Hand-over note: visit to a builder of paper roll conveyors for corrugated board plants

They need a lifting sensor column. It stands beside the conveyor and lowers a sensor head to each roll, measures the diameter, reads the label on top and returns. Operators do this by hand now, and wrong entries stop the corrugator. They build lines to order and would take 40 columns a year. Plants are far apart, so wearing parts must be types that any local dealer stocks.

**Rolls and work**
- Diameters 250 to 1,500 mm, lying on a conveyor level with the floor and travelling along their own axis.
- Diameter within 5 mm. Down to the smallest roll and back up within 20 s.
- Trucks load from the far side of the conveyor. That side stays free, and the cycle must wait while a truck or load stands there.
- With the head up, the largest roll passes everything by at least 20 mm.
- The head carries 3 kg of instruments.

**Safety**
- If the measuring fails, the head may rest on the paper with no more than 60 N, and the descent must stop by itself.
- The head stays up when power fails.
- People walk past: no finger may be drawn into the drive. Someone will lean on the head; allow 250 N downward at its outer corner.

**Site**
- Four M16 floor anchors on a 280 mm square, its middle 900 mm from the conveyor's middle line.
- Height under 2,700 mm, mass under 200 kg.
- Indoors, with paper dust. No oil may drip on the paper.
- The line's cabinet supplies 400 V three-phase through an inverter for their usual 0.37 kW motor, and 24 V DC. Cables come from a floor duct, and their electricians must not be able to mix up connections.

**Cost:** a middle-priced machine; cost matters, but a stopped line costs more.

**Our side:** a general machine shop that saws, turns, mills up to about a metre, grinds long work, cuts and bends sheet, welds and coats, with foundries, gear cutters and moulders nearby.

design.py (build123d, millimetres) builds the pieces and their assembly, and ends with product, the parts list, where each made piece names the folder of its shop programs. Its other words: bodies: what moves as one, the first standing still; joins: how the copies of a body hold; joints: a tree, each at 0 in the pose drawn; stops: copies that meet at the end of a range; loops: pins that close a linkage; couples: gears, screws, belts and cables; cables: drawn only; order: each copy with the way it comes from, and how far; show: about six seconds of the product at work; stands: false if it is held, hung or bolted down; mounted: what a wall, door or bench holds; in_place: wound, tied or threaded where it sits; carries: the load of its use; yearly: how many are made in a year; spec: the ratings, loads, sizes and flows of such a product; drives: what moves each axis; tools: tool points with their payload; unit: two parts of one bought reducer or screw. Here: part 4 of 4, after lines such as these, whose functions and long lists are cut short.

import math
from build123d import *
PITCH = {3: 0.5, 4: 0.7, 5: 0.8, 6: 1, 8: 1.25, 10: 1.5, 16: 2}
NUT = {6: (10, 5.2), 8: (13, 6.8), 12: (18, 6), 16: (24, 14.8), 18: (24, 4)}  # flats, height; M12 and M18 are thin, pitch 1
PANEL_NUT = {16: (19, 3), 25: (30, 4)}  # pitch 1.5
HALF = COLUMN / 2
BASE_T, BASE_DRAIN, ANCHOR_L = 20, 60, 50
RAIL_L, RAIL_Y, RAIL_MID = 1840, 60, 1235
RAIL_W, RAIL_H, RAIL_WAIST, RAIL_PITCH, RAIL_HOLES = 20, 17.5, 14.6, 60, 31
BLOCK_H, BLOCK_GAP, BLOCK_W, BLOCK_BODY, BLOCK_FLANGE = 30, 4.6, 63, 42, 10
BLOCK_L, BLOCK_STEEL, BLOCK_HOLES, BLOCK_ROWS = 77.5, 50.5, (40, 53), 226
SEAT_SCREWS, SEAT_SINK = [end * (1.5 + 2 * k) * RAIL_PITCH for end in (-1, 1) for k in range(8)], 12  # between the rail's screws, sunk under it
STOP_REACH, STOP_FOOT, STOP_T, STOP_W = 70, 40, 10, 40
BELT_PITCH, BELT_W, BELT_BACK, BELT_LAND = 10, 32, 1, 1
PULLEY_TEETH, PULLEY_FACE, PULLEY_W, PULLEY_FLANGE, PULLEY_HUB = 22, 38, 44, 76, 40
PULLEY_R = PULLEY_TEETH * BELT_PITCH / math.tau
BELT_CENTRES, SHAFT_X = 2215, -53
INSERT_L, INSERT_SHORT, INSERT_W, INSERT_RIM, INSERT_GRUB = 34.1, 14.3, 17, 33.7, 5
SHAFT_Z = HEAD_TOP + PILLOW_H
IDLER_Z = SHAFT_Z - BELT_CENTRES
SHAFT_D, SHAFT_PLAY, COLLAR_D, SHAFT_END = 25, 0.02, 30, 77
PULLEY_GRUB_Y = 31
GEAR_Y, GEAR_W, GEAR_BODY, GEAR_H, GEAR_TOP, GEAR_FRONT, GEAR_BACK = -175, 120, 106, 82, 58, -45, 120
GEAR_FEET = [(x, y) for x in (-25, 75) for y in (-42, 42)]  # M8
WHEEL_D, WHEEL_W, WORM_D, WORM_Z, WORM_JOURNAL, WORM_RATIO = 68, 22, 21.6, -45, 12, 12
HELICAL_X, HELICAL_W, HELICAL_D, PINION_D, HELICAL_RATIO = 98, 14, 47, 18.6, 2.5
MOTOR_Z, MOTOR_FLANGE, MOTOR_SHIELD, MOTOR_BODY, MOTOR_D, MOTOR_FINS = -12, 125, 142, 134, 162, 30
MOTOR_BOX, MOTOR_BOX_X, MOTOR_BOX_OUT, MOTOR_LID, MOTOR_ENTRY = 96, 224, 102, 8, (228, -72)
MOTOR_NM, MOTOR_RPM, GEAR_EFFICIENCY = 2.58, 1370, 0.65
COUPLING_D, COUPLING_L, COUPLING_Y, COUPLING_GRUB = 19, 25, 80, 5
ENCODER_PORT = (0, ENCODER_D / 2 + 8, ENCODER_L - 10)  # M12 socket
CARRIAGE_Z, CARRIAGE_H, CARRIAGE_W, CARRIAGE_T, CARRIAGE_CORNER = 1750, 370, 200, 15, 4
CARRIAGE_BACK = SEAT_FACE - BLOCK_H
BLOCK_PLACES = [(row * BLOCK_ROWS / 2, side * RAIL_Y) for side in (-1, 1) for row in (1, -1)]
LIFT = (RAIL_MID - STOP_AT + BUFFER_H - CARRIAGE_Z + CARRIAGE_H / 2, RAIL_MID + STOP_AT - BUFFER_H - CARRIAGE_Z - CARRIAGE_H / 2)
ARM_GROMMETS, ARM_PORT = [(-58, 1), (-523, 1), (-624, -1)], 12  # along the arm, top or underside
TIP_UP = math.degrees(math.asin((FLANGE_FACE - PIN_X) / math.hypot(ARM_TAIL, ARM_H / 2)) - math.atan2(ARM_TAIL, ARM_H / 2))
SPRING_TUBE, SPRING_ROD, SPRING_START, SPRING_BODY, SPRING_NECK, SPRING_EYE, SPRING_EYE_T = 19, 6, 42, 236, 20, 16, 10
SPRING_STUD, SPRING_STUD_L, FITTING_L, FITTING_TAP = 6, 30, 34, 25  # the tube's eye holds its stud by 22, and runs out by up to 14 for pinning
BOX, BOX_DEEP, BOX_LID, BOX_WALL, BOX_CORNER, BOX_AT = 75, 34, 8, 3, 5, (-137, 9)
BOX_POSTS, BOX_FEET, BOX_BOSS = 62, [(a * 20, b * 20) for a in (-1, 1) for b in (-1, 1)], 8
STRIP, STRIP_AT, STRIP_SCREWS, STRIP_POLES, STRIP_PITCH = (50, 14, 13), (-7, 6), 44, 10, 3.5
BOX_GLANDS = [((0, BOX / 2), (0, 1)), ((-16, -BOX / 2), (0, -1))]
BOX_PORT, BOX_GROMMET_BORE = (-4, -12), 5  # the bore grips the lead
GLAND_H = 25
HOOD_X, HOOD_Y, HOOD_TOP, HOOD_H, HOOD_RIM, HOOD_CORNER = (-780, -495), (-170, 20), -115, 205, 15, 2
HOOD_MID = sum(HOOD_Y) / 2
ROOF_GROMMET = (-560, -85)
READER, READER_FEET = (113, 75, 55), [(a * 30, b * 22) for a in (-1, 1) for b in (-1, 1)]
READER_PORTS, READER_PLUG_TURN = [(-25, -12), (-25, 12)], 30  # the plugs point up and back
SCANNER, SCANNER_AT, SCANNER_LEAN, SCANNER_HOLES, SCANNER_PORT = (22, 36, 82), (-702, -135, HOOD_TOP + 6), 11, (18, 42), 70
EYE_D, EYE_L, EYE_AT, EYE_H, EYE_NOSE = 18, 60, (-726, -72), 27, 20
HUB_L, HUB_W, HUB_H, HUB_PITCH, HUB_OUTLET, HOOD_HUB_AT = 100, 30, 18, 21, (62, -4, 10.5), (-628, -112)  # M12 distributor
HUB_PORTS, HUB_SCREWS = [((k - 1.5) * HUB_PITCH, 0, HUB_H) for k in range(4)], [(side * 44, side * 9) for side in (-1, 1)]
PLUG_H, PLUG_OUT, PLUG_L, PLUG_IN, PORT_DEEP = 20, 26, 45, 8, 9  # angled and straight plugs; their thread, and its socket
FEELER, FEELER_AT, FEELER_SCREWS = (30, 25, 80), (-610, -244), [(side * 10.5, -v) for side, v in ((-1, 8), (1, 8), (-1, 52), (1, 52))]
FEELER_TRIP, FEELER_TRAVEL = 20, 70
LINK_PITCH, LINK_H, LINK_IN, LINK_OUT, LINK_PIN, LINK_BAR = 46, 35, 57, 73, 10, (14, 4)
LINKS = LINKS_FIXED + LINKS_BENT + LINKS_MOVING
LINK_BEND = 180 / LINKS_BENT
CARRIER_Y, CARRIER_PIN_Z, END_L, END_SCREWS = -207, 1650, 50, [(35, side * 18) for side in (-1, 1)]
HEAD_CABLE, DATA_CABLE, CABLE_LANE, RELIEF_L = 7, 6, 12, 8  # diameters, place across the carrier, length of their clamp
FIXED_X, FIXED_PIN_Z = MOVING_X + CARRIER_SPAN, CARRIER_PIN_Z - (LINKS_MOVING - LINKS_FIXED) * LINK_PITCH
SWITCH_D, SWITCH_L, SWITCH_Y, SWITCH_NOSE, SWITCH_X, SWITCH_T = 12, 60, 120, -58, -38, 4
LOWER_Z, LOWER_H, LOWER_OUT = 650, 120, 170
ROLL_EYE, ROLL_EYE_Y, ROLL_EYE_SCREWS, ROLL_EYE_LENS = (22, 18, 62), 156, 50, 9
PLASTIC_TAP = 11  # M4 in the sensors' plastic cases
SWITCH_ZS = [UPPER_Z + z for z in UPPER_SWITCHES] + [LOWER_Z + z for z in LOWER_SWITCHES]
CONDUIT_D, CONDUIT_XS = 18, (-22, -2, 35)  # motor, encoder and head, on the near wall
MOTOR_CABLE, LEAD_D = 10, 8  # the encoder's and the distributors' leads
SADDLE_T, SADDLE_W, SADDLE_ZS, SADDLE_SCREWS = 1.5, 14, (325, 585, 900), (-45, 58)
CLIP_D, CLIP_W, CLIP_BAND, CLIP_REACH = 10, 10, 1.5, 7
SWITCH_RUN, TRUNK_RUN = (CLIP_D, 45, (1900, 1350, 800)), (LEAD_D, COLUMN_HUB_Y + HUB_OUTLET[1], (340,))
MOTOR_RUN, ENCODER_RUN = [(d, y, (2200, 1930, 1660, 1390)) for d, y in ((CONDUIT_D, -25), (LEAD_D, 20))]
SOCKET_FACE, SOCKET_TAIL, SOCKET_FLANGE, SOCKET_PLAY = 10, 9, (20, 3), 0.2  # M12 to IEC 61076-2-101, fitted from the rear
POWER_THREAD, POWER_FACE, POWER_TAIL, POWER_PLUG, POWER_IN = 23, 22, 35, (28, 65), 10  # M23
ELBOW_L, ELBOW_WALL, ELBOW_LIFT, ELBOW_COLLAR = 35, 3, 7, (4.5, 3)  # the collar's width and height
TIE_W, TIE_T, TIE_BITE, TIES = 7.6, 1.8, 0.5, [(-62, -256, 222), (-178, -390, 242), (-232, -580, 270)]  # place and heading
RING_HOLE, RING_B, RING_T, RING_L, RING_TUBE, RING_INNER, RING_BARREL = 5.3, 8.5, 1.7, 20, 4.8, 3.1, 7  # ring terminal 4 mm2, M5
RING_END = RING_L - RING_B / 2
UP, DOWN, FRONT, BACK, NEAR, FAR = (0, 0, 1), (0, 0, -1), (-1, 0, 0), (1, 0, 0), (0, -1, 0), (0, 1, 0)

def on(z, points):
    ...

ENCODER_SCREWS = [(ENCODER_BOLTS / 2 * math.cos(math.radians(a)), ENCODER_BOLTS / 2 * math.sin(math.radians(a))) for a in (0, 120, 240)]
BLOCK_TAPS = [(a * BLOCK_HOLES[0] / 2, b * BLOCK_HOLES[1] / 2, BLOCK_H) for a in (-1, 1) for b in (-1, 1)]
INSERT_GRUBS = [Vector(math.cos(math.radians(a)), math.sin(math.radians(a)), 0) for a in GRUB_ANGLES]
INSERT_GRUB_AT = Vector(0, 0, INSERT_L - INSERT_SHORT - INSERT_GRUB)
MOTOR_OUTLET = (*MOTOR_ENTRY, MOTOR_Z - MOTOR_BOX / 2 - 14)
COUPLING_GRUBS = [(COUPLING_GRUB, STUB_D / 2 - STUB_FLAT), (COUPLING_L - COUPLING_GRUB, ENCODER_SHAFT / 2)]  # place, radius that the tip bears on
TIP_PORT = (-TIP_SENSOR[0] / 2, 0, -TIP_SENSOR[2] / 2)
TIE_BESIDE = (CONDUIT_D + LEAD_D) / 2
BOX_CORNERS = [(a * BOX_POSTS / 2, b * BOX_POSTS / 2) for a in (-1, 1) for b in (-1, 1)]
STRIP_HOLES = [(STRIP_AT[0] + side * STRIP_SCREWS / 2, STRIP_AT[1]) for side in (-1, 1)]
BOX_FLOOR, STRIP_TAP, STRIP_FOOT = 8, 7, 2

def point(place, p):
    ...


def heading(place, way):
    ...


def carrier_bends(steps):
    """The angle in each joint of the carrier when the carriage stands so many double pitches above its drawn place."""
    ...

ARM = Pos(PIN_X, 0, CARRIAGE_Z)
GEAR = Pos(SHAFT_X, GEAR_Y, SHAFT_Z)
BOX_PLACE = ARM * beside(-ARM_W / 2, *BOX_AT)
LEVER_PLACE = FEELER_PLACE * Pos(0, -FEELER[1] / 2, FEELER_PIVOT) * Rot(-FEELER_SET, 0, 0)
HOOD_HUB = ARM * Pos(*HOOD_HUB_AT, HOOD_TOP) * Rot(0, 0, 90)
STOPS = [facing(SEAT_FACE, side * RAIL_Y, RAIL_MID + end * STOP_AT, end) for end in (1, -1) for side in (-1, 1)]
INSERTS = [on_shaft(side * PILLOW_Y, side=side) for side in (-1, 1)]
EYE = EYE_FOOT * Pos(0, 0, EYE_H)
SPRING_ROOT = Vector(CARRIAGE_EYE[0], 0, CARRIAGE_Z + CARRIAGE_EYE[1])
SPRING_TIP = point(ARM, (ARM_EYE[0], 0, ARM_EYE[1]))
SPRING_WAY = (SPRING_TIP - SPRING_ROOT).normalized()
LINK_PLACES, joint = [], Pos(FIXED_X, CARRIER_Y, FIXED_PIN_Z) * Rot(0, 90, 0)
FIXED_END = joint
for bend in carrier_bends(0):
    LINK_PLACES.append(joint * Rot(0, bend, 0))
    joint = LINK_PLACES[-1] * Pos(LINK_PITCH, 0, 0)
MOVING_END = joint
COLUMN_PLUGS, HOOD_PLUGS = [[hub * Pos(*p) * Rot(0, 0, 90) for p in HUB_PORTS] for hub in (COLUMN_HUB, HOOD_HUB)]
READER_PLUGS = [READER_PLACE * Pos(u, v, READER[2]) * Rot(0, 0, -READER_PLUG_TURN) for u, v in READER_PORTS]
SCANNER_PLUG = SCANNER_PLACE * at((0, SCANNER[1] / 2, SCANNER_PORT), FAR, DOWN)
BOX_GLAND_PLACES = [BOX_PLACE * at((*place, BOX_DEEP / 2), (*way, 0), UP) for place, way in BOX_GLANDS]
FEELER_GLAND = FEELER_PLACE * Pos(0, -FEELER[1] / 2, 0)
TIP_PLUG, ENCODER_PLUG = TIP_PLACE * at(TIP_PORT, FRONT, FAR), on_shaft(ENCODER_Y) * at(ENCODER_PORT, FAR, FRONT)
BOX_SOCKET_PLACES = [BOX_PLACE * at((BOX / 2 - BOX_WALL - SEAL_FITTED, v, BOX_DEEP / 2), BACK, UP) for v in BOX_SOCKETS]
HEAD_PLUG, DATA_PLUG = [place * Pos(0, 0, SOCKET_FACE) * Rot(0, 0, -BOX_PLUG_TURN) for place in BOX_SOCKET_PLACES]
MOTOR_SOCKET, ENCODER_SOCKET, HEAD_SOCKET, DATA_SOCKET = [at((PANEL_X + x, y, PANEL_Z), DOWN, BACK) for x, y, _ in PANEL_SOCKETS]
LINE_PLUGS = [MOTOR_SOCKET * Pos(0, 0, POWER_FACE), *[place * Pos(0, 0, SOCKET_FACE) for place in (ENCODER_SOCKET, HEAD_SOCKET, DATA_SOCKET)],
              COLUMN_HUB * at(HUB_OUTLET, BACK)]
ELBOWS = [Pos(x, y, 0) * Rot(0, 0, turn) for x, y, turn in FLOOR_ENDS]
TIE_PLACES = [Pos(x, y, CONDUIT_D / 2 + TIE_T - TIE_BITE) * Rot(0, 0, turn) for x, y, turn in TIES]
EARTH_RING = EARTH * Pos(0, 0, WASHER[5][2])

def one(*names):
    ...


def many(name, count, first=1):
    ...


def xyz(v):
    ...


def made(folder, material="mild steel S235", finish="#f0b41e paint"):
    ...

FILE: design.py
def bought(name, material, finish, grams, threads=(), **more):
    return {"bought": name, "material": material, "finish": finish, "grams": grams, **({"threads": list(threads)} if threads else {}), **more}


def threads(points, way, d, depth, pitch=None, male=False):
    """Threads that start at points on the face which looks along way."""
    return [{"male": male, "d": d, "pitch": pitch or PITCH[d], "from": xyz(Vector(p)), "to": xyz(Vector(p) - Vector(way) * depth)} for p in points]


def standard(size, *names, finish=None):
    return {name: {"bought": size, **({"finish": finish} if finish else {})} for name in names}


def put(copies, way=UP, travel=60, place=Location()):
    return {"put": copies, "from": xyz(heading(place, way)), "travel": travel}


def first(*copies):
    return {"put": list(copies)}


def group(name, *steps):
    return {"group": name, "steps": list(steps)}


def hinge(name, on_body, origin, axis, **more):
    return {"name": name, "type": "hinge", "on": on_body, "moves": name, "at": xyz(origin), "axis": xyz(axis), **more}


def via(body, p, way, place=Location()):
    return [body, xyz(point(place, p)), xyz(heading(place, way).normalized())]


def on_arm(p, way):
    return via("arm", p, way, ARM)


def over_roof(p, way):
    return on_arm(Vector(p) + (0, 0, HOOD_TOP), way)


def fixed(p, way):
    return via("frame", p, way)


def into_plug(body, place):
    return via(body, (PLUG_OUT, 0, PLUG_H), FRONT, place)


def from_plug(body, place):
    return via(body, (PLUG_OUT, 0, PLUG_H), BACK, place)


def through_gland(place):
    return [via("arm", (0, 0, h), DOWN, place) for h in (GLAND_H, -8)]


def at_strip(u, side, way):
    """At a terminal in the strip's upper (1) or lower (-1) side."""
    return via("arm", (STRIP_AT[0] + u, STRIP_AT[1] + side * STRIP[1] / 2, BOX_DEEP / 2), way, BOX_PLACE)


def behind_socket(body, place, tail=SOCKET_TAIL):
    return via(body, (0, 0, -tail), DOWN, place)


def from_line_plug(k, length=PLUG_L):
    return via("frame", (0, 0, length), UP, LINE_PLUGS[k])


def into_floor(k, d=CONDUIT_D):
    return via("frame", (0, 0, d / 2 + ELBOW_LIFT), BACK, ELBOWS[k])


def cable_plug(name, grams=15, d=12):
    return bought(name, "PA6", BLACK, grams, threads(ORIGIN, UP, d, PLUG_IN, 1, male=True))


def panel_socket(name):
    return bought(name, "brass C360", "nickel", 20, threads(ORIGIN, DOWN, 16, SOCKET_FACE, 1.5, male=True) + threads([(0, 0, SOCKET_FACE)], UP, 12, PORT_DEEP, 1))


def cable(d, finish, *through):
    return {"d": d, "finish": finish, "through": list(through)}


def down_the_wall(run):
    return [fixed((CONDUIT_XS[run], -HALF - CONDUIT_D / 2, z), DOWN) for z in (SADDLE_ZS[-1] + 20, SADDLE_ZS[1], SADDLE_ZS[0] - 20)]


def backward(route):
    return [[body, p, xyz(-Vector(way))] for body, p, way in reversed(route)]


def through_carrier(v):
    return [via("frame", (-END_L, v, 0), BACK, FIXED_END), *[via(body, (LINK_PITCH / 2, v, 0), BACK, place) for body, place in zip(LINK_BODIES, LINK_PLACES)],
            via("carriage", (END_L, v, 0), BACK, MOVING_END)]


def through_clips(run, side=0):
    """Down the column's back; two thin leads lie side by side."""
    d, y, heights = run
    return [fixed((HALF + d / 2 + CLIP_BAND, y + side * d / 4, z + s), DOWN) for z in heights for s in (CLIP_W, -CLIP_W)]


def through_ties(v):
    return [via("frame", (u, v, 0), BACK, place) for place in TIE_PLACES for u in (-TIE_W / 2, TIE_W / 2)]


def lifted(steps, **head):
    """The carriage so many double pitches above its drawn place, with the carrier rolled along."""
    links = {body: now - drawn for body, now, drawn in zip(LINK_BODIES, carrier_bends(steps), carrier_bends(0)) if body not in (LINK_BODIES[0], LINK_BODIES[-3])}
    return {"move": {"lift": 2 * LINK_PITCH * steps, **head, **links}, "seconds": round(LINK_PITCH / LIFT_SPEED, 3), "steady": True}


LINK_BODIES = [f"link {k + 1}" for k in range(LINKS)]
ORIGIN = [(0, 0, 0)]
GEAR_MOTOR = "helical-worm gearbox 30:1 with motor 71, 400 V 0.37 kW 1370 rpm, IP55, thermal switch, 4 N m brake 24 V with hand release"
GEAR_PAINT, BRIGHT, BLACK = "#6f8484 paint", "zinc steel", "black plastic"
GUIDE, PILLOW, CARRIER = "profile rail and carriage 20, flanged", "pillow block UCP205", "drag chain 25 x 57, bend radius 75, ends with strain relief"
GAS_SPRING = "gas traction spring 6/19, stroke 80, 440 shut, 240 N, damped, with an eye, a stud M6 x 30 and a valve to trim it"
ENCODER = "incremental encoder 38 mm, 1000 pulses, 24 V, M12 socket"
LASER_SCANNER = "laser distance scanner 24 V 2 W, M12 socket"
LIMIT_SWITCH = "roller lever limit switch with a wide nylon roller, snap action, one break and one make contact, 24 V 3 A"
GEAR_PARTS = [*one("Gearbox case", "Worm wheel", "Worm shaft", "Motor housing", "Motor stator", "Motor rotor", "Motor brake", "Motor cowl"),
              *many("Gearbox bearing", 2), *many("Gearbox seal", 2), *many("Motor bearing", 2)]
LIFT_FORCE = round(MOTOR_NM * WORM_RATIO * HELICAL_RATIO * GEAR_EFFICIENCY / PULLEY_R * 1000)
LIFT_SPEED = round(MOTOR_RPM / 60 / (WORM_RATIO * HELICAL_RATIO) * PULLEY_TEETH * BELT_PITCH)
COLUMN_PORT = [into_plug("frame", place) for place in COLUMN_PLUGS]
SWITCH_TAILS = [fixed((SWITCH_NOSE + SWITCH_L, SWITCH_Y, z), BACK) for z in SWITCH_ZS]
MOTOR_CONDUIT = [via("frame", MOTOR_OUTLET, DOWN, GEAR), fixed((158, -186, 2250), (-0.35, 1, 0)), fixed((138, -122, 2286), (-0.3, 0.7, 0.7)),
                 fixed((110, -74, 2310), (-0.5, 1, -0.05)), fixed((87, -26, 2252), (-0.05, 0.08, -1)), *through_clips(MOTOR_RUN)]
LINE_CONDUITS = [
    [*down_the_wall(0), fixed((0, -135, 150), (0.05, -0.4, -1)), fixed((-14, -182, 64), (-0.5, -0.35, -0.8)), into_floor(0)],
    [*down_the_wall(1), fixed((18, -140, 150), (0.05, -0.45, -1)), fixed((-2, -205, 60), (-0.55, -0.45, -0.7)), into_floor(1)],
    [*down_the_wall(2), fixed((42, -122, 140), (-0.1, -0.55, -1)), *through_ties(0), into_floor(2)],
]
BOX_GROMMET, LEAD_GROMMET, TRUNK_GROMMET = [x for x, _ in ARM_GROMMETS]
WHITE, CABLE, ORANGE = "#ecebe6 plastic", "black rubber", "#e2571e rubber"

product = {
    "name": "Lifting sensor column for a paper roll conveyor",
    "yearly": 40,
    "stands": False,
    "mounted": one("Base plate") + many("Floor anchor", 4),
    "pieces": {
        **{name: made(name.lower().replace(" ", "_")) for name in (
            "Base plate", "Column foot", "Column", "Foot plate", "Foot gusset", "Rail seat", "Datum rail seat", "Motor cheek", "Encoder cheek",
            "Head plate", "Jack block", "Stop bracket", "Axle collar",
            "Motor mount", "Motor shelf", "Motor rib", "Encoder bracket", "Carriage plate", "Carriage lug", "Belt anchor", "Belt clamp", "Lower belt clamp", "Switch flag",
            "Fork flange", "Fork cheek", "Arm rest", "Arm pad", "Carrier bar", "Carrier bracket", "Upper switch bracket", "Lower switch bracket",
            "Arm", "Arm sleeve", "Arm lug", "Hood hanger", "Hood shell", "Hood floor", "Hood back", "Hood rim", "Reader bracket", "Scanner bracket", "Eye bracket",
            "Eye holder", "Hanger web", "Conduit saddle")},
        "Pulley guard": made("pulley_guard", finish="#3a4044 paint"),
        "Nip guard": made("nip_guard", finish="black paint"),
        "Nip filler": made("nip_filler", finish="black paint"),
        "Upper nip filler": made("upper_nip_filler", finish="black paint"),
        "Socket plate": made("socket_plate", finish="black paint"),
        "Drive shaft": made("drive_shaft", "steel C45", "blackened steel"),
        "Idler axle": made("idler_axle", "steel C45", "blackened steel"),
        "Arm pin": made("arm_pin", "steel C45"),  # only its head is coated
        "Inner spacer": made("inner_spacer", finish="blackened steel"),
        "Outer spacer": made("outer_spacer", finish="blackened steel"),
        "Gearbox spacer": made("gearbox_spacer", finish="blackened steel"),
        **{name: made("end_washer", finish="blackened steel") for name in ("Shaft washer", "Axle washer")},
        "Toothed plate": made("toothed_plate", finish="blackened steel"),
        "Lower toothed plate": made("lower_toothed_plate", finish="blackened steel"),
        # guides and drive
        "Rail": bought(GUIDE, "bearing steel 100Cr6", "steel", 4070),
        "Seat bed": bought("steel-filled epoxy for bedding machine guides", "epoxy resin", "#f0b41e paint", 150),

        "Rail block": bought(GUIDE, "bearing steel 100Cr6", "steel", 400, threads(BLOCK_TAPS, UP, 6, BLOCK_FLANGE)),
        "Buffer": bought("polyurethane buffer 40 x 30, M8 stud cut to 9", "TPU", "#ead9c0 rubber", 55, threads(ORIGIN, UP, 8, STOP_T - 1, male=True)),
        "Pillow block": bought(PILLOW, "cast iron", "#3a4448 paint", 610),
        "Pillow outer ring": bought(PILLOW, "bearing steel 100Cr6", "steel", 105),
        "Pillow inner ring": bought(PILLOW, "bearing steel 100Cr6", "steel", 86,
                                    [t for way in INSERT_GRUBS for t in threads([INSERT_GRUB_AT + way * INSERT_RIM / 2], way, 6, (INSERT_RIM - SHAFT_D) / 2)]),
        "Drive pulley": bought("timing pulley AT10, 22 teeth, bore 25 with keyway, black anodised", "aluminium 6061-T6", "black paint", 400,
                               threads([(0, PULLEY_HUB / 2, PULLEY_GRUB_Y)], FAR, 6, (PULLEY_HUB - SHAFT_D) / 2)),
        "Idler pulley": bought("toothed idler pulley AT10, 22 teeth, seats for 6004, black anodised", "aluminium 6061-T6", "black paint", 270),
        "Belt": bought("timing belt AT10 by the metre, 32 wide, polyurethane with steel cords, 5,000 N", "TPU", "#f2efe6 rubber", 800, flexible=True),
        "Torque buffer": bought("rubber buffer ring for torque arms, 30 x 12.5 x 10, 70 Shore", "rubber NR", "black rubber", 7),
        "Torque sleeve": bought("steel spacer sleeve 12 x 8.4 x 32", "mild steel S235", BRIGHT, 14),
        "Torque washer": bought("extra large washer ISO 7094 8", "mild steel S235", BRIGHT, 13),
        "Pulley key": bought("parallel key DIN 6885 A 8 x 7 x 32", "steel C45", "steel", 13),
        "Gearbox key": bought("parallel key DIN 6885 A 8 x 7 x 50", "steel C45", "steel", 21),
        "Gearbox case": bought(GEAR_MOTOR, "cast iron", GEAR_PAINT, 5400, threads(on(-GEAR_H, GEAR_FEET), DOWN, 8, 13)),
        "Worm wheel": bought(GEAR_MOTOR, "phosphor bronze", "steel", 1100),
        "Worm shaft": bought(GEAR_MOTOR, "case-hardening steel 16MnCr5", "steel", 420),
        "Gearbox bearing": bought(GEAR_MOTOR, "bearing steel 100Cr6", "steel", 110),
        "Gearbox seal": bought(GEAR_MOTOR, "rubber NBR", "black rubber", 15),
        "Motor housing": bought(GEAR_MOTOR, "aluminium A380", GEAR_PAINT, 2300),
        "Motor stator": bought(GEAR_MOTOR, "electrical steel M400-50A", "copper", 3100),
        "Motor rotor": bought(GEAR_MOTOR, "steel C45", "steel", 2100),
        "Motor bearing": bought(GEAR_MOTOR, "bearing steel 100Cr6", "steel", 45),
        "Motor brake": bought(GEAR_MOTOR, "mild steel S235", BRIGHT, 1100),
        "Motor cowl": bought(GEAR_MOTOR, "steel DC01", GEAR_PAINT, 450),
        "Coupling": bought("beam coupling 19 x 25, bores 10 and 6", "aluminium 7075-T6", "aluminium", 14,
                           [t for z, r in COUPLING_GRUBS for t in threads([(COUPLING_D / 2, 0, z)], BACK, 4, COUPLING_D / 2 - math.ceil(r))]),
        "Encoder": bought(ENCODER, "aluminium 6061-T6", "black paint", 110, threads(on(0, ENCODER_SCREWS), DOWN, 3, 7) + threads([ENCODER_PORT], FAR, 12, PORT_DEEP, 1)),
        "Encoder shaft": bought(ENCODER, "stainless steel 303", "steel", 10),
        "Arm bush": bought("flanged sintered bush 16 x 22 x 16", "sintered bronze", "bronze", 25),
        "Gas spring tube": bought(GAS_SPRING, "mild steel S235", "black paint", 215, threads([(SPRING_START, 0, 0)], BACK, SPRING_STUD, SPRING_STUD_L, male=True)),
        "Gas spring rod": bought(GAS_SPRING, "steel C45", "blackened steel", 110),
        "Eye fitting": bought("screw-on eye 8.1 x 10, 34 long, thread M6", "free-cutting steel 11SMnPb30", "blackened steel", 28,
                              threads([(FITTING_L, 0, 0)], BACK, SPRING_STUD, FITTING_TAP)),
        "Spring pin": bought("clevis pin 8 x 28 with groove", "free-cutting steel 11SMnPb30", BRIGHT, 12),
        "Arm circlip": bought("shaft circlip DIN 471 16 x 1, groove 15.2 x 1.1", "spring steel", "blackened spring steel", 0.8),
        "Carrier link": bought(CARRIER, "PA6-GF30", BLACK, 42),
        "Carrier fixed end": bought(CARRIER, "PA6-GF30", BLACK, 40),
        "Carrier moving end": bought(CARRIER, "PA6-GF30", BLACK, 40),
        # sensors and wiring
        "Reader": bought("camera code reader 24 V 8 W, motor focus from 75 mm, M12 sockets: A for supply, D for Ethernet", "aluminium A380", "#b02020 paint", 400,
                         threads(on(0, READER_FEET), DOWN, 4, 8) + threads(on(READER[2], READER_PORTS), UP, 12, PORT_DEEP, 1)),
        "Scanner": bought(LASER_SCANNER, "ABS", "#1f7fc4 plastic", 115,
                          threads([(0, SCANNER[1] / 2, h) for h in SCANNER_HOLES], FAR, 4, PLASTIC_TAP)
                          + threads([(0, SCANNER[1] / 2, SCANNER_PORT)], FAR, 12, PORT_DEEP, 1)),
        "Scanner optic": bought(LASER_SCANNER, "ABS", BLACK, 15),
        "Edge eye": bought("photoelectric switch M18, 24 V 0.7 W", "brass C360", "chrome", 60, threads(ORIGIN, DOWN, EYE_D, EYE_L - 8, 1, male=True)),
        "Travel switch": bought("inductive switch M12, range 4 mm, normally closed, 24 V 0.3 W", "brass C360", "chrome", 30, threads(ORIGIN, DOWN, SWITCH_D, SWITCH_L - 8, 1, male=True)),
        "Roll eye": bought("laser distance switch, 24 V 1 W", "ABS", BLACK, 40,
                           threads([(0, 0, side * ROLL_EYE_SCREWS / 2) for side in (-1, 1)], FRONT, 4, PLASTIC_TAP)),
        "Tip sensor": bought("flat inductive safety switch, PL d, two self-tested outputs, range 4 mm, 24 V 0.7 W, M12 socket", "PBT-GF30", "#d8401c plastic", 35,
                             threads([TIP_PORT], FRONT, 12, PORT_DEEP, 1)),
        "Feeler switch": bought(LIMIT_SWITCH, "zinc", "#27408f paint", 130, threads([(0, -FEELER[1] / 2, 0)], UP, 16, 9, 1.5)),
        "Feeler lever": bought(LIMIT_SWITCH, "stainless steel 304", "#9aa0a4 paint", 25),
        "Distributor": bought("M12 sensor distributor, 4 ports, 24 V 4 A", "PBT-GF30", BLACK, 90, threads(HUB_PORTS, UP, 12, PORT_DEEP, 1)),
        "Switch distributor": bought("M12 sensor distributor, 4 ports, 24 V 4 A, M16 trunk socket", "PBT-GF30", BLACK, 95,
                                     threads(HUB_PORTS, UP, 12, PORT_DEEP, 1) + threads([HUB_OUTLET], BACK, 16, PORT_DEEP, 1)),
        "Sensor plug": cable_plug("keyed plug M12 A, 5 pins, angled"),
        "Encoder plug": cable_plug("keyed plug M12 A, 8 pins, screened, angled"),
        "Head plug": cable_plug("keyed plug M12 A, 12 pins, screened, angled"),
        "Data plug": cable_plug("keyed plug M12 D, 4 pins, Cat 5e, screened, angled"),
        "Encoder line plug": cable_plug("keyed plug M12 A, 8 pins, screened, straight", 20),
        "Head line plug": cable_plug("keyed plug M12 A, 12 pins, screened, straight", 20),
        "Data line plug": cable_plug("keyed plug M12 D, 4 pins, Cat 5e, screened, straight", 20),
        "Switch line plug": cable_plug("keyed plug M16, 8 pins, straight", 30, 16),
        "Line plug": bought("keyed power plug M23, 3 + earth + 4 sleeves, 630 V 30 A, for cable of 7 to 12", "zinc", "black paint", 110,
                            threads([(0, 0, -POWER_IN)], DOWN, POWER_THREAD, POWER_IN, 1)),
        "Motor socket": bought("keyed power coupling M23 for a panel, 3 + earth + 4 pins, 630 V 30 A, for cable of 7 to 12", "zinc", "black paint", 100,
                               threads(ORIGIN, DOWN, 25, SOCKET_FACE, 1.5, male=True) + threads([(0, 0, POWER_FACE)], UP, POWER_THREAD, POWER_FACE - SOCKET_FACE, 1, male=True)),
        "Encoder socket": panel_socket("panel socket M12 A, 8 pins, screened, with its lead"),
        "Head socket": panel_socket("panel socket M12 A, 12 pins, screened, with its lead"),
        "Data socket": panel_socket("panel socket M12 D, 4 pins, Cat 5e, screened, with its lead"),
        **{name: bought(f"lock nut M{d} x 1.5", "brass C360", "nickel", grams, threads(ORIGIN, DOWN, d, PANEL_NUT[d][1], 1.5))
           for name, d, grams in (("Socket nut", 16, 3), ("Motor socket nut", 25, 10))},
        "Terminal box": bought("junction box 75 x 75 x 42, two M16 threads and two plain M16 entries", "PC", "#e6e6e2 plastic", 65,
                               threads(on(BOX_DEEP, BOX_CORNERS), UP, 3, 10) + threads(on(BOX_FLOOR, STRIP_HOLES), UP, 3, STRIP_TAP)
                               + [t for place, way in BOX_GLANDS for t in threads([(*place, BOX_DEEP / 2)], (*way, 0), 16, BOX_BOSS, 1.5)]),
        "Box lid": bought("lid for junction box 75 x 75", "PC", "#e6e6e2 plastic", 30),
        "Box gasket": bought("lid gasket for junction box 75 x 75", "foam", "black rubber", 0.2),
        "Box screw seal": bought("rubber sealing washer 3 x 7 x 1", "rubber NBR", "black rubber", 0.04),
        "Socket seal": bought("rubber sealing washer 16 x 20 x 1", "rubber NBR", "black rubber", 0.14),
        "Terminal strip": bought("miniature terminal block, 10 poles at 3.5, 6 A", "PA6", "grey plastic", 15),
        "Grommet": bought("rubber grommet for a 20 mm hole, 20 x 15, 3 mm panel", "rubber", "black rubber", 1.6, flexible=True),
        "Box grommet": bought("rubber grommet for a 12 mm hole, 12 x 5, 6 mm panel", "rubber", "black rubber", 1, flexible=True),
        **{name: bought(f"nylon P-clip {d} mm, 10 wide, M4, black", "PA6", BLACK, grams)
           for name, d, grams in (("Cable clip", CLIP_D, 1), ("Conduit clip", CONDUIT_D, 1.4), ("Lead clip", LEAD_D, 0.8))},
        "Cable tie": bought("nylon tie 7.6 wide, drawn round a conduit and a lead", "PA6", WHITE, 2),
        # each elbow goes on into the cover of the line's floor duct
        "Conduit elbow": bought("sealed metal elbow for corrugated conduit 18", "zinc", "#b8bcc0 paint", 85),
        "Lead elbow": bought("sealed metal elbow gland for cable of 8", "zinc", "#b8bcc0 paint", 40),
        "Earth terminal": bought("bare ring terminal 4 mm2, M5", "copper, tinned", "tin", 1.5),
        "Earth washer": bought("serrated contact washer DIN 6798 A 5.3", "spring steel", BRIGHT, 0.4),
        # fasteners
        # each anchor goes on 125 mm into the concrete, where resin holds it against its nut
        "Floor anchor": bought("bonded anchor stud M16, end above the floor", "bolt steel 23MnB4", BRIGHT, 78, threads(ORIGIN, DOWN, 16, ANCHOR_L, male=True)),
        **standard("GLAND M16", "Gland", finish="#eeeeea plastic"),
        **standard("BEARING 6004", "Idler inner ring", "Idler outer ring"),
        **standard("ISO4762 M3x6", "Encoder screw"),
        **standard("ISO4762 M3x8", "Strip screw", "Box screw"),
        **standard("ISO4762 M3x12", "Lid screw"),
        **standard("ISO4762 M4x6", "Saddle screw"),
        **standard("ISO4762 M4x8", "Reader screw", "Roof screw", "Clip screw"),
        **standard("ISO4762 M4x10", "Flag screw", "Arm pin screw", "Eye holder screw"),
        **standard("ISO4762 M4x12", "Scanner screw", "Roll eye screw"),
        **standard("ISO4762 M4x25", "Tip sensor screw", "Distributor screw"),
        **standard("ISO4762 M4x30", "Feeler screw"),
        **standard("ISO4762 M5x8", "Reader bracket screw", "Earth screw", "Socket plate screw"),
        **standard("ISO4762 M5x10", "Encoder bracket screw", "Carrier end screw", "Guard screw", "Switch bracket screw"),
        **standard("ISO4762 M5x12", "Carrier bracket screw"),
        **standard("ISO4762 M5x16", "Rail screw", finish="blackened steel"),
        **standard("ISO4762 M5x22", "Clamp screw", finish="#dcb43c paint"),  # yellow zinc
        **standard("ISO4762 M6x12", "Hood screw", finish="blackened steel"),
        **standard("ISO4762 M6x16", "Stop screw", "Block screw", "Carrier bar screw", finish="blackened steel"),
        **standard("ISO4762 M6x20", "Clamp tail screw", finish="blackened steel"),
        **standard("ISO4762 M6x35", "Belt anchor screw", finish="blackened steel"),
        **standard("ISO4762 M8x25", "Mount screw"),
        **standard("ISO4762 M8x45", "Gearbox screw"),
        **standard("ISO4762 M10x25", "Axle screw", "Fork screw", finish="blackened steel"),
        **standard("ISO4762 M10x30", "Shaft screw", finish="blackened steel"),
        **standard("ISO10642 M5x16", "Seat screw", finish="blackened steel"),
        **standard("ISO4017 M8x40", "Jack bolt"),
        **standard("ROD M8x70", "Tension bolt"),
        **standard("ISO4017 M10x30", "Pillow bolt"),
        **standard("ISO4026 M4x5", "Coupling set screw"),
        **standard("ISO4026 M6x6", "Bearing set screw", "Pulley set screw"),
        **standard("CLINCH M4", "Roof nut", "Feeler nut", "Eye holder nut"),
        **standard("CLINCH M5", "Reader bracket nut"),
        **standard("CLINCH M6", "Hood nut"),
        **standard("ISO4032 M6", "Fitting nut", finish="blackened steel"),
        **standard("ISO4032 M8", "Jack nut", "Tension nut"),
        **standard("ISO4032 M16", "Anchor nut"),
        **standard("ISO4035 M12x1", "Switch nut"),
        "Eye nut": bought("sensor nut M18 x 1", "brass C360", "chrome", 6, threads(ORIGIN, DOWN, EYE_D, NUT[EYE_D][1], 1)),
        **standard("ISO7089 M5", "Encoder bracket washer"),
        **standard("ISO7089 M8", "Mount washer"),
        **standard("ISO7089 M10", "Pillow washer"),
        **standard("ISO7089 M16", "Anchor washer"),
        **standard("ISO2338 4x10", "Rail dowel"),
        **standard("ISO2338 8x24", "Fork dowel", "Clamp dowel"),
        **standard("DIN6799 6", "Spring clip"),
    },
    "bodies": {
        "frame": one("Base plate", "Column"),
        "carriage": one("Carriage plate", "Fork flange", "Arm rest", "Arm pad", "Tip sensor", "Arm pin", "Arm pin screw", "Arm circlip", "Switch flag", "Carrier bar",
                        "Carrier moving end", "Spring pin", "Spring clip", "Belt anchor", "Tension bolt", "Belt clamp", "Toothed plate", "Clamp dowel",
                        "Lower belt clamp", "Lower toothed plate")
        + [copy for name, count in (("Rail block", 4), ("Carriage lug", 2), ("Block screw", 16), ("Belt anchor screw", 4), ("Tension nut", 2), ("Clamp tail screw", 4),
                                    ("Clamp screw", 12), ("Fork dowel", 2), ("Fork cheek", 2), ("Fork screw", 4), ("Tip sensor screw", 2), ("Flag screw", 2),
                                    ("Carrier bar screw", 2)) for copy in many(name, count)]
        + many("Carrier end screw", 2, 3) + ["Sensor plug-11"],
        "arm": one("Arm", "Arm sleeve", "Hood hanger", "Terminal box", "Box grommet", "Terminal strip", "Box lid", "Box gasket", "Hood shell", "Hood floor", "Hood back",
                   "Hood rim", "Reader bracket", "Reader", "Scanner bracket", "Scanner", "Scanner optic", "Eye bracket", "Eye holder", "Edge eye", "Distributor",
                   "Feeler switch", "Head plug")
        + [copy for name, count in (("Arm bush", 2), ("Arm lug", 2), ("Box screw", 4), ("Box screw seal", 4), ("Strip screw", 2), ("Lid screw", 4), ("Gland", 3), ("Grommet", 4),
                                    ("Hood screw", 4), ("Hood nut", 4), ("Roof nut", 6), ("Feeler nut", 4), ("Reader screw", 4), ("Reader bracket nut", 2),
                                    ("Reader bracket screw", 2), ("Scanner screw", 2), ("Eye nut", 2), ("Roof screw", 4), ("Distributor screw", 2),
                                    ("Feeler screw", 4), ("Eye holder nut", 2), ("Eye holder screw", 2), ("Data plug", 2), ("Hanger web", 2)) for copy in many(name, count)]
        + many("Sensor plug", 6, 5) + many("Socket nut", 2, 4) + many("Socket seal", 2) + ["Spring pin-2", "Spring clip-2", "Head socket-2", "Data socket-2"],
        "drive shaft": one("Drive shaft", "Pulley key", "Gearbox key", "Drive pulley", "Pulley set screw", "Shaft washer", "Shaft screw", "Worm wheel", "Coupling",
                           "Encoder shaft", "Gearbox spacer")
        + many("Pillow inner ring", 2) + many("Bearing set screw", 4) + many("Coupling set screw", 2),
        "idler": one("Idler pulley") + many("Idler outer ring", 2),
        "worm": one("Worm shaft"),
        "rotor": one("Motor rotor"),
        "gas spring": one("Gas spring tube", "Eye fitting", "Fitting nut"),
        "gas spring rod": one("Gas spring rod"),
        "feeler": one("Feeler lever"),
        **{body: [copy] for body, copy in zip(LINK_BODIES, many("Carrier link", LINKS))},
    },
    "joins": [
        *[[copy, "Column foot-1", "weld"] for copy in one("Base plate", "Foot plate", "Column") + many("Foot gusset", 4) + many("Axle collar", 2)],
        *[[copy, other, "weld"] for copy in many("Nip guard", 2) for other in one("Foot plate", "Nip filler")],
        *[[copy, "Column-1", "weld"] for copy in one("Motor cheek", "Encoder cheek", "Head plate")],
        *[[bed, other, "glue"] for bed, seat in zip(many("Seat bed", 2), one("Datum rail seat", "Rail seat")) for other in (seat, "Column-1")],
        *[[copy, "Base plate-1", "weld"] for copy in one("Foot plate") + many("Foot gusset", 4)],
        *[[copy, "Head plate-1", "weld"] for copy in one("Motor cheek", "Encoder cheek", "Upper nip filler") + many("Jack block", 2)],
        ["Motor shelf-1", "Motor mount-1", "weld"], ["Motor rib-1", "Motor mount-1", "weld"], ["Motor rib-1", "Motor shelf-1", "weld"],
        *[[copy, "Carriage plate-1", "weld"] for copy in many("Carriage lug", 2)],
        *[[copy, other, "weld"] for copy in many("Fork cheek", 2) for other in one("Fork flange", "Arm rest")], ["Arm rest-1", "Fork flange-1", "weld"],
        ["Arm pad-1", "Arm rest-1", "weld"],
        *[[copy, "Arm-1", "weld"] for copy in one("Arm sleeve", "Hood hanger") + many("Arm lug", 2)],
        *[[copy, "Hood hanger-1", "weld"] for copy in many("Hanger web", 2)],
        ["Hood floor-1", "Hood shell-1", "weld"], *[[end, half, "weld"] for end in one("Hood back", "Hood rim") for half in one("Hood shell", "Hood floor")],
        *[[copy, "Arm sleeve-1", "press"] for copy in many("Arm bush", 2)],
        *[[copy, "Datum rail seat-1", "press"] for copy in many("Rail dowel", 4)],
        *[[copy, "Carriage plate-1", "press"] for copy in many("Fork dowel", 2) + one("Clamp dowel")],
        # these nuts are clinched: the sheet flows into their groove
        *[[copy, "Hood shell-1", "press"] for copy in many("Hood nut", 4) + many("Roof nut", 6) + many("Feeler nut", 4)],
        *[[copy, "Reader bracket-1", "press"] for copy in many("Reader bracket nut", 2)],
        *[[copy, "Eye holder-1", "press"] for copy in many("Eye holder nut", 2)],
        *[[copy, "Idler pulley-1", "press"] for copy in many("Idler outer ring", 2)],
        ["Arm circlip-1", "Arm pin-1", "snap"], ["Grommet-4", "Hood shell-1", "snap"], *[[copy, "Arm-1", "snap"] for copy in many("Grommet", 3)],
    ],
    "joints": [
        {"name": "lift", "type": "slide", "on": "frame", "moves": "carriage", "at": [CARRIAGE_BACK, 0, CARRIAGE_Z], "axis": list(UP), "range": list(LIFT)},
        hinge("drive shaft", "frame", (SHAFT_X, 0, SHAFT_Z), FAR),
        hinge("idler", "frame", (SHAFT_X, 0, IDLER_Z), FAR),
        hinge("worm", "frame", point(GEAR, (0, 0, WORM_Z)), BACK),
        hinge("rotor", "frame", point(GEAR, (MOTOR_BOX_X, 0, MOTOR_Z)), BACK),
        # drawn out 60 of its 80 mm, the gas spring pulls with 305 N and takes 47 of the arm's 72 N m; the rest keeps the arm on its pad, and the spring's damper
        # lets it down there softly. Its force is left out here
        hinge("arm", "carriage", ARM.position, FAR, range=[0, round(TIP_UP, 1)], holds_by="load"),
        hinge("gas spring", "carriage", SPRING_ROOT, FAR),
        {"name": "gas spring rod", "type": "slide", "on": "gas spring", "moves": "gas spring rod", "at": xyz(SPRING_ROOT + SPRING_WAY * SPRING_BODY),
         "axis": xyz(SPRING_WAY)},
        # the switch's own spring returns the lever
        hinge("feeler", "arm", LEVER_PLACE.position, FRONT, range=[0, FEELER_TRAVEL], holds_by="load"),
        *[hinge(body, before, place.position, FAR, range=[-bend - 3, LINK_BEND + 3 - bend], limp=True) for body, before, place,
          bend in zip(LINK_BODIES, ["frame", *LINK_BODIES], LINK_PLACES, carrier_bends(0))],
    ],
    "stops": [
        {"joint": "lift", "at": LIFT[0], "between": ["Carriage plate-1", "Buffer-3"]},
        {"joint": "lift", "at": LIFT[1], "between": ["Carriage plate-1", "Buffer-1"]},
        {"joint": "arm", "at": 0, "between": ["Arm-1", "Arm pad-1"]},
        {"joint": "arm", "at": round(TIP_UP, 1), "between": ["Arm-1", "Fork flange-1"]},
    ],
    "loops": [
        {"between": ["gas spring rod", "arm"], "at": xyz(SPRING_TIP), "axis": list(FAR)},
        {"between": [LINK_BODIES[-1], "carriage"], "at": xyz(MOVING_END.position), "axis": list(FAR)},
    ],
    "couples": [
        {"follows": "drive shaft", "drive": "lift", "ratio": 360 / (PULLEY_TEETH * BELT_PITCH), "between": ["Drive pulley-1", "Toothed plate-1"], "belt": "Belt-1"},
        {"follows": "idler", "drive": "lift", "ratio": 360 / (PULLEY_TEETH * BELT_PITCH), "between": ["Idler pulley-1", "Lower toothed plate-1"], "belt": "Belt-1"},
        {"follows": "worm", "drive": "drive shaft", "ratio": WORM_RATIO, "between": ["Worm shaft-1", "Worm wheel-1"], "unit": True},
        {"follows": "rotor", "drive": "worm", "ratio": -HELICAL_RATIO, "between": ["Motor rotor-1", "Worm shaft-1"], "unit": True},
    ],
    "drives": [{"joint": "lift", "by": ["Motor stator-1", "Motor rotor-1"], "rated": LIFT_FORCE, "peak": round(1.5 * LIFT_FORCE), "speed": LIFT_SPEED,
                "brake": True}],
    "tools": [{"on": "Hood shell-1", "at": xyz(point(ARM, (sum(HOOD_X) / 2, HOOD_MID, HOOD_TOP - HOOD_H / 2))), "payload_kg": 3}],
    # Inverter, safety controller, brake relay, controller and power supply stand in the conveyor's cabinet. The line's cables come out of the floor and end in
    # five plugs, no two of which fit the same socket: four under the socket plate, one at the switches' distributor. Each plug and socket grips one cable.
    # 400 V 3-phase, 1.1 A rated, 1.7 A peak, from a 0.4 kW inverter with safe torque off, behind a 6 A breaker; first white conduit, motor socket: the motor, its
    #   earth by a leading pin, and its thermal switch. The inverter's torque is limited to 30% (430 N) down and 70% (1,000 N) up. The motor's fan sits on its own shaft.
    # 24 V DC, 0.9 A, fused at 2 A, in the same cable: the brake's coil, which the brake relay breaks on the DC side, over a varistor; the lift stops within 10 mm.
    # Earth, 4 mm2, from the cabinet's earth bar, inside the second white conduit: the screw under the socket plate.
    # 24 V DC, 0.1 A, from the controller's fast counter; second white conduit, encoder socket: the encoder. The home switch checks its count on every return.
    # 24 V DC, fused at 1 A, the switches' distributor: home switch and roll eye to inputs; both overtravel switches to the safety controller. The roll eye
    #   bars nothing: it tells a roll over 650 from a smaller one, as a check on the measured diameter.
    # 24 V DC, fused at 1 A; black conduit, head socket, carrier, terminal box: both outputs of the tip sensor to the safety controller, which finds a short on
    #   either; through the arm to the hood's distributor: the feeler's break contact to the fast counter's latch input, its make contact and the edge eye to
    #   inputs, the scanner to an analogue input, and the reader's supply. With the analogue return and the screen, that takes the strip's ten poles.
    #   Edge eye and scanner look out over the hood's front edge to the loading side; the cycle waits while a truck or a load stands there.
    # Ethernet, screened from end to end and clear of the strip; black conduit, data socket, orange cable, socket in the terminal box, white lead: the reader.
    # The feeler is the measuring probe, and no trip. When it switches, the inverter ramps the lift to a stand in 0.15 s and creeps it up; as it lets go, the
    #   count is latched. That is the crown's height, corrected for the roller's end, 58.5 beside the conveyor's middle, and so the diameter, from 250 to 1,500. The head
    #   then returns and parks 10 under the upper overtravel switch, with its floor 1,600 and its roller 1,553 high; only then may the conveyor run.
    # A trip takes the torque off and drops the brake relay, and then bars only its own direction: tip sensor and lower overtravel switch the descent,
    #   the upper overtravel switch the rise. While a key switch is held, the lift creeps clear the other way. In work, the count ends the travel short of them.
    # The conveyor's emergency stop bars both directions. Without power the brake is closed, and its lever opens it.
    "cables": [
        # the line's conduits, 14 clear, and what they carry; the lead of the switches' distributor is tied beside the black one
        *[cable(CONDUIT_D, finish, *route) for finish, route in zip((WHITE, WHITE, BLACK), LINE_CONDUITS)],
        cable(MOTOR_CABLE, CABLE, from_line_plug(0, POWER_PLUG[1] - POWER_IN), *LINE_CONDUITS[0]),
        cable(LEAD_D, CABLE, from_line_plug(1), *LINE_CONDUITS[1]),
        cable(4, "#9bb820 rubber", via("frame", (RING_END, 0, RING_TUBE / 2), BACK, EARTH_RING), *LINE_CONDUITS[1]),
        cable(HEAD_CABLE, CABLE, from_line_plug(2), *LINE_CONDUITS[2]),
        cable(DATA_CABLE, ORANGE, from_line_plug(3), *LINE_CONDUITS[2]),
        cable(LEAD_D, CABLE, from_line_plug(4), *through_clips(TRUNK_RUN), fixed((79, -90, 240), (-0.2, -0.4, -1)), fixed((58, -124, 140), (-0.15, -0.55, -1)),
              *through_ties(TIE_BESIDE), into_floor(3, LEAD_D)),
        # motor and encoder: down the column's back, and round its corner to the socket plate
        cable(CONDUIT_D, WHITE, *MOTOR_CONDUIT),
        cable(MOTOR_CABLE, CABLE, *MOTOR_CONDUIT, fixed((83, -66, 1290), (-0.1, -0.55, -1)), fixed((60, -84, 1215), (-0.6, 0, -1)), fixed((12, -86, 1168), (-1, -0.2, -0.8)),
              *backward([behind_socket("frame", MOTOR_SOCKET, POWER_TAIL)])),
        cable(LEAD_D, CABLE, from_plug("frame", ENCODER_PLUG), fixed((60, 108, 2296), (0.8, -0.5, -0.3)), fixed((90, 52, 2262), (0, -0.85, -0.5)),
              *through_clips(ENCODER_RUN), fixed((81, -40, 1235), (0, -0.6, -1)), fixed((73, -82, 1168), (-0.55, -0.35, -0.8)), fixed((34, -85, 1126), (-1, -0.2, -0.9)),
              *backward([behind_socket("frame", ENCODER_SOCKET)])),
        # from the socket plate through the carrier to the terminal box
        cable(HEAD_CABLE, CABLE, behind_socket("frame", HEAD_SOCKET), fixed((42, -100, 1235), UP), fixed((FIXED_X, -146, 1288), NEAR), *through_carrier(CABLE_LANE),
              via("carriage", (-142, -146, 1776), (-0.6, 0.65, 0.5)), via("carriage", (-212, -90, 1810), (-0.9, 0.45, 0)), into_plug("arm", HEAD_PLUG)),
        cable(DATA_CABLE, ORANGE, behind_socket("frame", DATA_SOCKET), fixed((52, -116, 1235), UP), fixed((FIXED_X + 6, -166, 1300), NEAR), *through_carrier(-CABLE_LANE),
              via("carriage", (-138, -156, 1768), (-0.55, 0.7, 0.45)), via("carriage", (-210, -94, 1790), (-0.9, 0.45, -0.1)), into_plug("arm", DATA_PLUG)),
        # in and from the terminal box: the head socket's wires, the hood's trunk, the reader's Ethernet lead, the tip sensor
        cable(3, CABLE, behind_socket("arm", BOX_SOCKET_PLACES[0]), at_strip(16, 1, (-1, -0.2, 0))),
        cable(LEAD_D, CABLE, at_strip(-STRIP_AT[0], 1, FAR), *backward(through_gland(BOX_GLAND_PLACES[0])), on_arm((-97, -18, 108), (0.9, 0.4, 0)),
              on_arm((BOX_GROMMET, 0, 58), DOWN), on_arm((BOX_GROMMET, 0, 38), DOWN), on_arm((-92, 8, 2), FRONT), on_arm((-590, 7, -5), FRONT),
              on_arm((TRUNK_GROMMET, 0, -38), DOWN), on_arm((TRUNK_GROMMET, 0, -50), DOWN), via("arm", HUB_OUTLET, FRONT, HOOD_HUB)),
        cable(DATA_CABLE, WHITE, behind_socket("arm", BOX_SOCKET_PLACES[1]), via("arm", (*BOX_PORT, 0), (-0.15, 0, -1), BOX_PLACE), on_arm((-166, 0, 4), (-1, 0, 0.25)),
              on_arm((-493, -5, 10), FRONT), on_arm((LEAD_GROMMET, 0, 38), UP), on_arm((LEAD_GROMMET, 0, 50), UP), on_arm((-553, -10, 72), (-1, -0.4, -0.1)),
              over_roof((-650, -60, 120), (-0.3, -0.4, -1)), over_roof((-610, -88, 92), (1, 0, -0.3)),
              *[over_roof((ROOF_GROMMET[0], ROOF_GROMMET[1] + 3, z), DOWN) for z in (15, -17)], into_plug("arm", READER_PLUGS[1])),
        cable(5, CABLE, at_strip(BOX_GLANDS[1][0][0] - STRIP_AT[0], -1, NEAR), *backward(through_gland(BOX_GLAND_PLACES[1])),
              via("carriage", (-336, -14, 1670), (-0.2, 1, 0)), via("carriage", (-332, 38, 1672), (0.45, 0.9, 0)), via("carriage", (-304, 52, 1675), (1, -0.2, 0.1)),
              into_plug("carriage", TIP_PLUG)),
        # from the hood's distributor: feeler, reader, scanner, edge eye
        cable(6, CABLE, from_plug("arm", HOOD_PLUGS[0]), over_roof((-676, -146, 61), UP), over_roof((-648, -160, 85), (1, -0.5, 0)),
              over_roof((FEELER_AT[0], HOOD_Y[0] - FEELER[1] / 2, 5), DOWN), *through_gland(FEELER_GLAND)),
        cable(5, CABLE, from_plug("arm", HOOD_PLUGS[1]), over_roof((-674, -121, 59), UP), over_roof((-645, -115, 81), BACK),
              *[over_roof((ROOF_GROMMET[0], ROOF_GROMMET[1] - 3, z), DOWN) for z in (15, -27)], into_plug("arm", READER_PLUGS[0])),
        cable(5, CABLE, from_plug("arm", SCANNER_PLUG), over_roof((-688, -98, 31), BACK), into_plug("arm", HOOD_PLUGS[2])),
        cable(5, CABLE, via("arm", (EYE_L - EYE_NOSE, 0, 0), BACK, EYE), into_plug("arm", HOOD_PLUGS[3])),
        # to the switches' distributor: upper overtravel, home, lower overtravel, roll eye
        cable(5, CABLE, SWITCH_TAILS[1], fixed((74, 98, 2048), (0.7, -0.5, -0.6)), *through_clips(SWITCH_RUN, -1), fixed((104, 8, 585), (0.1, -0.2, -1)), COLUMN_PORT[0]),
        cable(5, CABLE, SWITCH_TAILS[0], fixed((74, 98, 2018), (0.7, -0.5, -0.6)), *through_clips(SWITCH_RUN, 1), fixed((104, 18, 570), (0.1, -0.2, -1)), COLUMN_PORT[1]),
        cable(5, CABLE, SWITCH_TAILS[2], fixed((96, 82, 570), (0.4, -0.6, -0.7)), COLUMN_PORT[2]),
        cable(5, CABLE, fixed((SWITCH_X + SWITCH_T + ROLL_EYE[0], ROLL_EYE_Y, LOWER_Z), BACK), fixed((100, 100, 560), (0.35, -0.65, -0.7)), COLUMN_PORT[3]),
    ],
    "order": [
        # each weldment is coated before anything is screwed to it; screws that turn with a shaft, or hold the gear motor, the belt or the arm, get thread locker
        first("Base plate-1"), put(one("Column foot")), put(one("Column")), put(one("Axle collar"), NEAR), put(["Axle collar-2"], FAR),
        put(one("Foot plate"), FRONT), put(many("Foot gusset", 2), NEAR, 120), put(many("Foot gusset", 2, 3), FAR, 120),
        # the filler is welded to its guards along its top, clear of the idler; the jig for the axle's holes sets all three in the window
        group("nip", first("Nip filler-1"), put(one("Nip guard"), NEAR), put(["Nip guard-2"], FAR)),
        put(["@nip"], FRONT, 80), put(one("Motor cheek"), NEAR), put(one("Encoder cheek"), FAR), put(one("Head plate")), put(many("Jack block", 2)),
        put(one("Upper nip filler")),

        # the seats are bedded on two strips that were masked from the coat; their screws are tightened once the resin has cured
        put(many("Seat bed", 2), FRONT), put(one("Rail seat", "Datum rail seat"), FRONT), put(many("Seat screw", 2 * len(SEAT_SCREWS)), FRONT),
        # the idler goes in low through the window, and is lifted under the filler
        group("idler", first("Idler pulley-1"), put(["Idler inner ring-1", "Idler outer ring-1"], NEAR), put(one("Inner spacer"), FAR),
              put(["Idler inner ring-2", "Idler outer ring-2"], FAR)),
        {"put": ["@idler"], "path": [[0, 0, -15], [-100, 0, 0]]},
        put(one("Idler axle"), NEAR, 170), put(one("Outer spacer"), FAR, 70), put(one("Axle washer"), NEAR), put(one("Axle screw"), NEAR),
        put(["Axle washer-2"], FAR), put(["Axle screw-2"], FAR),
        # drive shaft
        group("shaft", first("Drive shaft-1"), put(one("Pulley key")), put(one("Drive pulley"), FAR, 130), put(one("Pulley set screw"), BACK),
              put(one("Pillow block", "Pillow outer ring", "Pillow inner ring"), NEAR, 220),
              put(["Pillow block-2", "Pillow outer ring-2", "Pillow inner ring-2"], FAR),
              *[put([copy], way, 30, place)
                for copy, (place, way) in zip(many("Bearing set screw", 4), [(place, way) for place in INSERTS for way in INSERT_GRUBS])],
              put(one("Gearbox spacer"), NEAR, 180), put(one("Gearbox key"))),
        put(["@shaft"]), put(many("Pillow washer", 4)), put(many("Pillow bolt", 4)),
        *[step for k in (1, 2) for step in (group(f"jack {k}", first(f"Jack bolt-{k}"), put([f"Jack nut-{k}"], BACK)), put([f"@jack {k}"], FRONT))],
        # gear motor and encoder
        group("motor bracket", first("Motor mount-1"), put(one("Motor shelf")), put(one("Motor rib"), NEAR)),
        put(["@motor bracket"], NEAR, 200), put(many("Mount washer", 4), NEAR), put(many("Mount screw", 4), NEAR),
        put(many("Torque buffer", 2)), put(GEAR_PARTS, NEAR, 160), put(one("Shaft washer"), NEAR), put(one("Shaft screw"), NEAR),
        *[step for k in (1, 2) for step in (
            group(f"torque {k}", first(f"Gearbox screw-{k}"), put([f"Torque washer-{k}"]), put([f"Torque sleeve-{k}"]), put([f"Torque buffer-{k + 2}"])),
            put([f"@torque {k}"], DOWN))],
        put(one("Coupling"), FAR), put(one("Coupling set screw")),
        group("encoder", first("Encoder bracket-1"), put(one("Encoder", "Encoder shaft"), FAR), put(many("Encoder screw", 3), NEAR, 20)),
        put(["@encoder"], FAR), put(many("Encoder bracket washer", 2), FAR), put(many("Encoder bracket screw", 2), FAR), put(["Coupling set screw-2"]),
        # guides, belt and carriage. The near rail is pushed against its dowels and screwed down from the middle; the far one is tightened screw by screw behind
        # the moving carriage. The upper clamp is shut on the belt before the carriage plate covers it. With the carriage propped and the brake open, the tension
        # bolt draws the belt to 900 N, through its window; then its clamp is held square and the outer nut is locked
        put(many("Rail dowel", 4), FRONT), put(many("Rail", 2), FRONT), put(many("Rail screw", 2 * RAIL_HOLES), FRONT),
        *[{"put": [copy], "path": [[0, 0, RAIL_MID + RAIL_L / 2 + BLOCK_L / 2 + 2 - CARRIAGE_Z - u], [-60, 0, 0]]}
          for copy, (u, _) in reversed(list(zip(many("Rail block", 4), BLOCK_PLACES)))],
        put(one("Toothed plate", "Lower toothed plate"), FRONT), {"put": one("Belt"), "in_place": "threaded"}, put(one("Belt clamp"), FRONT),
        put(many("Clamp screw", 8), FRONT), put(one("Pulley guard"), UP, 100), put(many("Guard screw", 2)),
        group("carriage", first("Carriage plate-1"), put(many("Carriage lug", 2), FRONT), put(many("Fork dowel", 2), FRONT), put(one("Clamp dowel"), BACK),
              put(one("Belt anchor"), BACK), put(many("Belt anchor screw", 4), BACK),
              group("belt end", first("Lower belt clamp-1"), put(one("Tension bolt")), put(one("Tension nut"), UP, 70)),
              put(["@belt end"], DOWN), put(["Tension nut-2"], UP, 40)),
        put(["@carriage"], FRONT), put(many("Block screw", 16), FRONT), put(many("Clamp tail screw", 4), FRONT), put(many("Clamp screw", 4, 9), FRONT),
        *[step for k, place in enumerate(STOPS, 1)
          for step in (group(f"stop {k}", first(f"Stop bracket-{k}"), put([f"Buffer-{k}"], FRONT, 30, place)), put([f"@stop {k}"], FRONT))],
        put(many("Stop screw", 8), FRONT), put(one("Switch flag"), FAR), put(many("Flag screw", 2), FAR),
        # fork and arm
        group("fork", first("Fork flange-1"), put(one("Arm rest"), FRONT), put(one("Arm pad")), put(many("Fork cheek", 2)), put(one("Tip sensor"), DOWN),
              put(many("Tip sensor screw", 2), DOWN), put(["Sensor plug-11"], FRONT)),
        put(["@fork"], FRONT), put(many("Fork screw", 4), FRONT, 30), put(one("Carrier bar"), FRONT), put(many("Carrier bar screw", 2), FRONT),
        group("arm", first("Arm-1"), put(one("Arm sleeve"), NEAR), put(many("Arm lug", 2)), put(one("Hood hanger"), DOWN, 150),
              put(one("Hanger web"), NEAR), put(["Hanger web-2"], FAR),
              put(one("Arm bush"), NEAR), put(["Arm bush-2"], FAR), put(many("Grommet", 2), UP, 20), put(["Grommet-3"], DOWN, 15),
              put(one("Terminal box"), NEAR), put(many("Box screw seal", 4), NEAR), put(many("Box screw", 4), NEAR),
              put(one("Box grommet"), NEAR),
              *[step for k, copy in enumerate(("Head socket-2", "Data socket-2"), 1) for step in (
                  group(f"socket {k}", first(copy), put([f"Socket seal-{k}"], BACK, 20)), {"put": [f"@socket {k}"], "path": [[-SOCKET_FACE - 1, 0, 0], [0, -40, 0]]})],
              put(many("Socket nut", 2, 4), BACK, 20), put(one("Terminal strip"), NEAR), put(many("Strip screw", 2), NEAR),
              *[put([copy], UP, 20, place) for copy, place in zip(many("Gland", 2), BOX_GLAND_PLACES)],
              put(one("Box gasket"), NEAR), put(one("Box lid"), NEAR), put(many("Lid screw", 4), NEAR)),
        put(["@arm"], FRONT, 200), put(one("Arm pin"), NEAR, 100), put(one("Arm pin screw"), NEAR), put(one("Arm circlip"), FAR, 20),
        put(["Head plug-1", "Data plug-2"], BACK, 12),
        # With the arm held at its top stop, the eye is run out until the gas spring can be pinned shut and without load. Its tube is then turned home by hand,
        # which draws the piston off its end, and the nut is locked; the arm lies on its pad here
        group("strut", first("Gas spring tube-1", "Gas spring rod-1"), put(one("Fitting nut"), -SPRING_WAY, 40), put(one("Eye fitting"), -SPRING_WAY, 40)),
        put(["@strut"], UP, 30), put(many("Spring pin", 2), NEAR), put(many("Spring clip", 2), UP, 20),
        # hood
        group("hood", first("Hood shell-1"), put(many("Hood nut", 4) + many("Roof nut", 6), DOWN, 30), put(many("Feeler nut", 4), FAR, 30),
              put(one("Hood floor"), DOWN, 220), put(one("Hood back"), BACK),
              put(one("Hood rim"), FRONT), put(["Grommet-4"], UP, 20),
              put(one("Distributor")), put(many("Distributor screw", 2)), put(many("Sensor plug", 4, 5)),
              put(one("Scanner bracket", "Eye bracket")), put(many("Roof screw", 4)), put(one("Scanner", "Scanner optic"), NEAR),
              put(many("Scanner screw", 2), FAR, 20), put(["Sensor plug-10"], FAR, 20),
              group("eye", first("Edge eye-1"), put(["Eye nut-2"], FRONT)),
              group("eye holder", first("Eye holder-1"), put(many("Eye holder nut", 2), NEAR, 20), put(["@eye"], BACK, 30), put(one("Eye nut"), FRONT)),
              put(["@eye holder"], UP, 100), put(many("Eye holder screw", 2), FAR, 20),
              put(one("Feeler switch", "Feeler lever"), NEAR), put(many("Feeler screw", 4), NEAR), put(["Gland-3"], UP, 20)),
        put(["@hood"], NEAR, 250), put(many("Hood screw", 4), UP, 30),
        group("reader", first("Reader bracket-1"), put(many("Reader bracket nut", 2), FRONT, 20), put(one("Reader"), NEAR), put(many("Reader screw", 4), FAR),
              put(["Sensor plug-9", "Data plug-1"], NEAR)),
        {"put": ["@reader"], "path": [[-10, 0, -10], [-310, 0, 0]]}, put(many("Reader bracket screw", 2), BACK),
        # sockets, carrier, switches and wiring
        put(one("Earth washer"), NEAR), put(one("Earth terminal"), NEAR), put(one("Earth screw"), NEAR),
        put(one("Socket plate"), NEAR), put(many("Socket plate screw", 2), NEAR), put(one("Motor socket", "Encoder socket", "Head socket", "Data socket"), UP, 30),
        put(one("Motor socket nut"), DOWN, 30), put(many("Socket nut", 3), DOWN, 30), put(one("Encoder plug"), BACK, 20),
        put(one("Carrier bracket"), NEAR), put(many("Carrier bracket screw", 2), NEAR), put(one("Carrier fixed end"), BACK), put(many("Carrier end screw", 2), BACK),
        put(one("Carrier moving end"), BACK), put(many("Carrier end screw", 2, 3), BACK),
        *[{"put": [copy], "in_place": "opened"} for copy in many("Carrier link", LINKS)],
        put(one("Upper switch bracket", "Lower switch bracket"), FAR), put(many("Switch bracket screw", 4), FAR),
        put(many("Travel switch", 3), BACK), put(many("Switch nut", 3), FRONT, 30), put(many("Switch nut", 3, 4), BACK), put(one("Roll eye"), BACK),
        put(many("Roll eye screw", 2), FRONT),
        put(one("Switch distributor"), BACK), put(many("Distributor screw", 2, 3), BACK), put(many("Sensor plug", 4), BACK),
        put(many("Cable clip", 3) + many("Conduit clip", 4) + many("Lead clip", 5), BACK), put(many("Clip screw", 12), BACK),
        # on site
        put(many("Floor anchor", 4)), put(many("Anchor washer", 4)), put(many("Anchor nut", 4)), put(many("Conduit elbow", 3) + one("Lead elbow")),
        put(one("Line plug", "Encoder line plug", "Head line plug", "Data line plug", "Switch line plug"), DOWN, 20),
        put(many("Conduit saddle", 3), NEAR), put(many("Saddle screw", 6), NEAR), put(many("Cable tie", 3)),
    ],
    "show": [
        *[lifted(-k) for k in range(1, 7)], {"move": {"feeler": FEELER_TRIP}, "seconds": 0.6},
        lifted(-7, feeler=FEELER_TRAVEL, arm=5), lifted(-8, arm=14), lifted(-7, arm=5), lifted(-6, feeler=FEELER_TRIP, arm=0),
        {"move": {"feeler": 0}, "seconds": 0.6}, *[lifted(-k) for k in range(5, -1, -1)],
    ],
    "carries": [{"on": ["Hood floor-1"], "newtons": 30}],
    "spec": {
        "work": [{"drive": "lift", "by": "motor", "out": "lift", "travel": LIFT[1] - LIFT[0], "newtons": 380, "rated": LIFT_FORCE}],
        "loads": [{"on": "Hood shell-1", "newtons": 250, "way": list(DOWN), "at": xyz(point(ARM, (HOOD_X[0] + HOOD_RIM, HOOD_Y[0] + HOOD_RIM, HOOD_TOP)))}],  # a hand
        "grams": 160000,
        "volts": 400,
        "watts": 370,
        "mates": [["Base plate-1", "holes 280"]],
    },
}
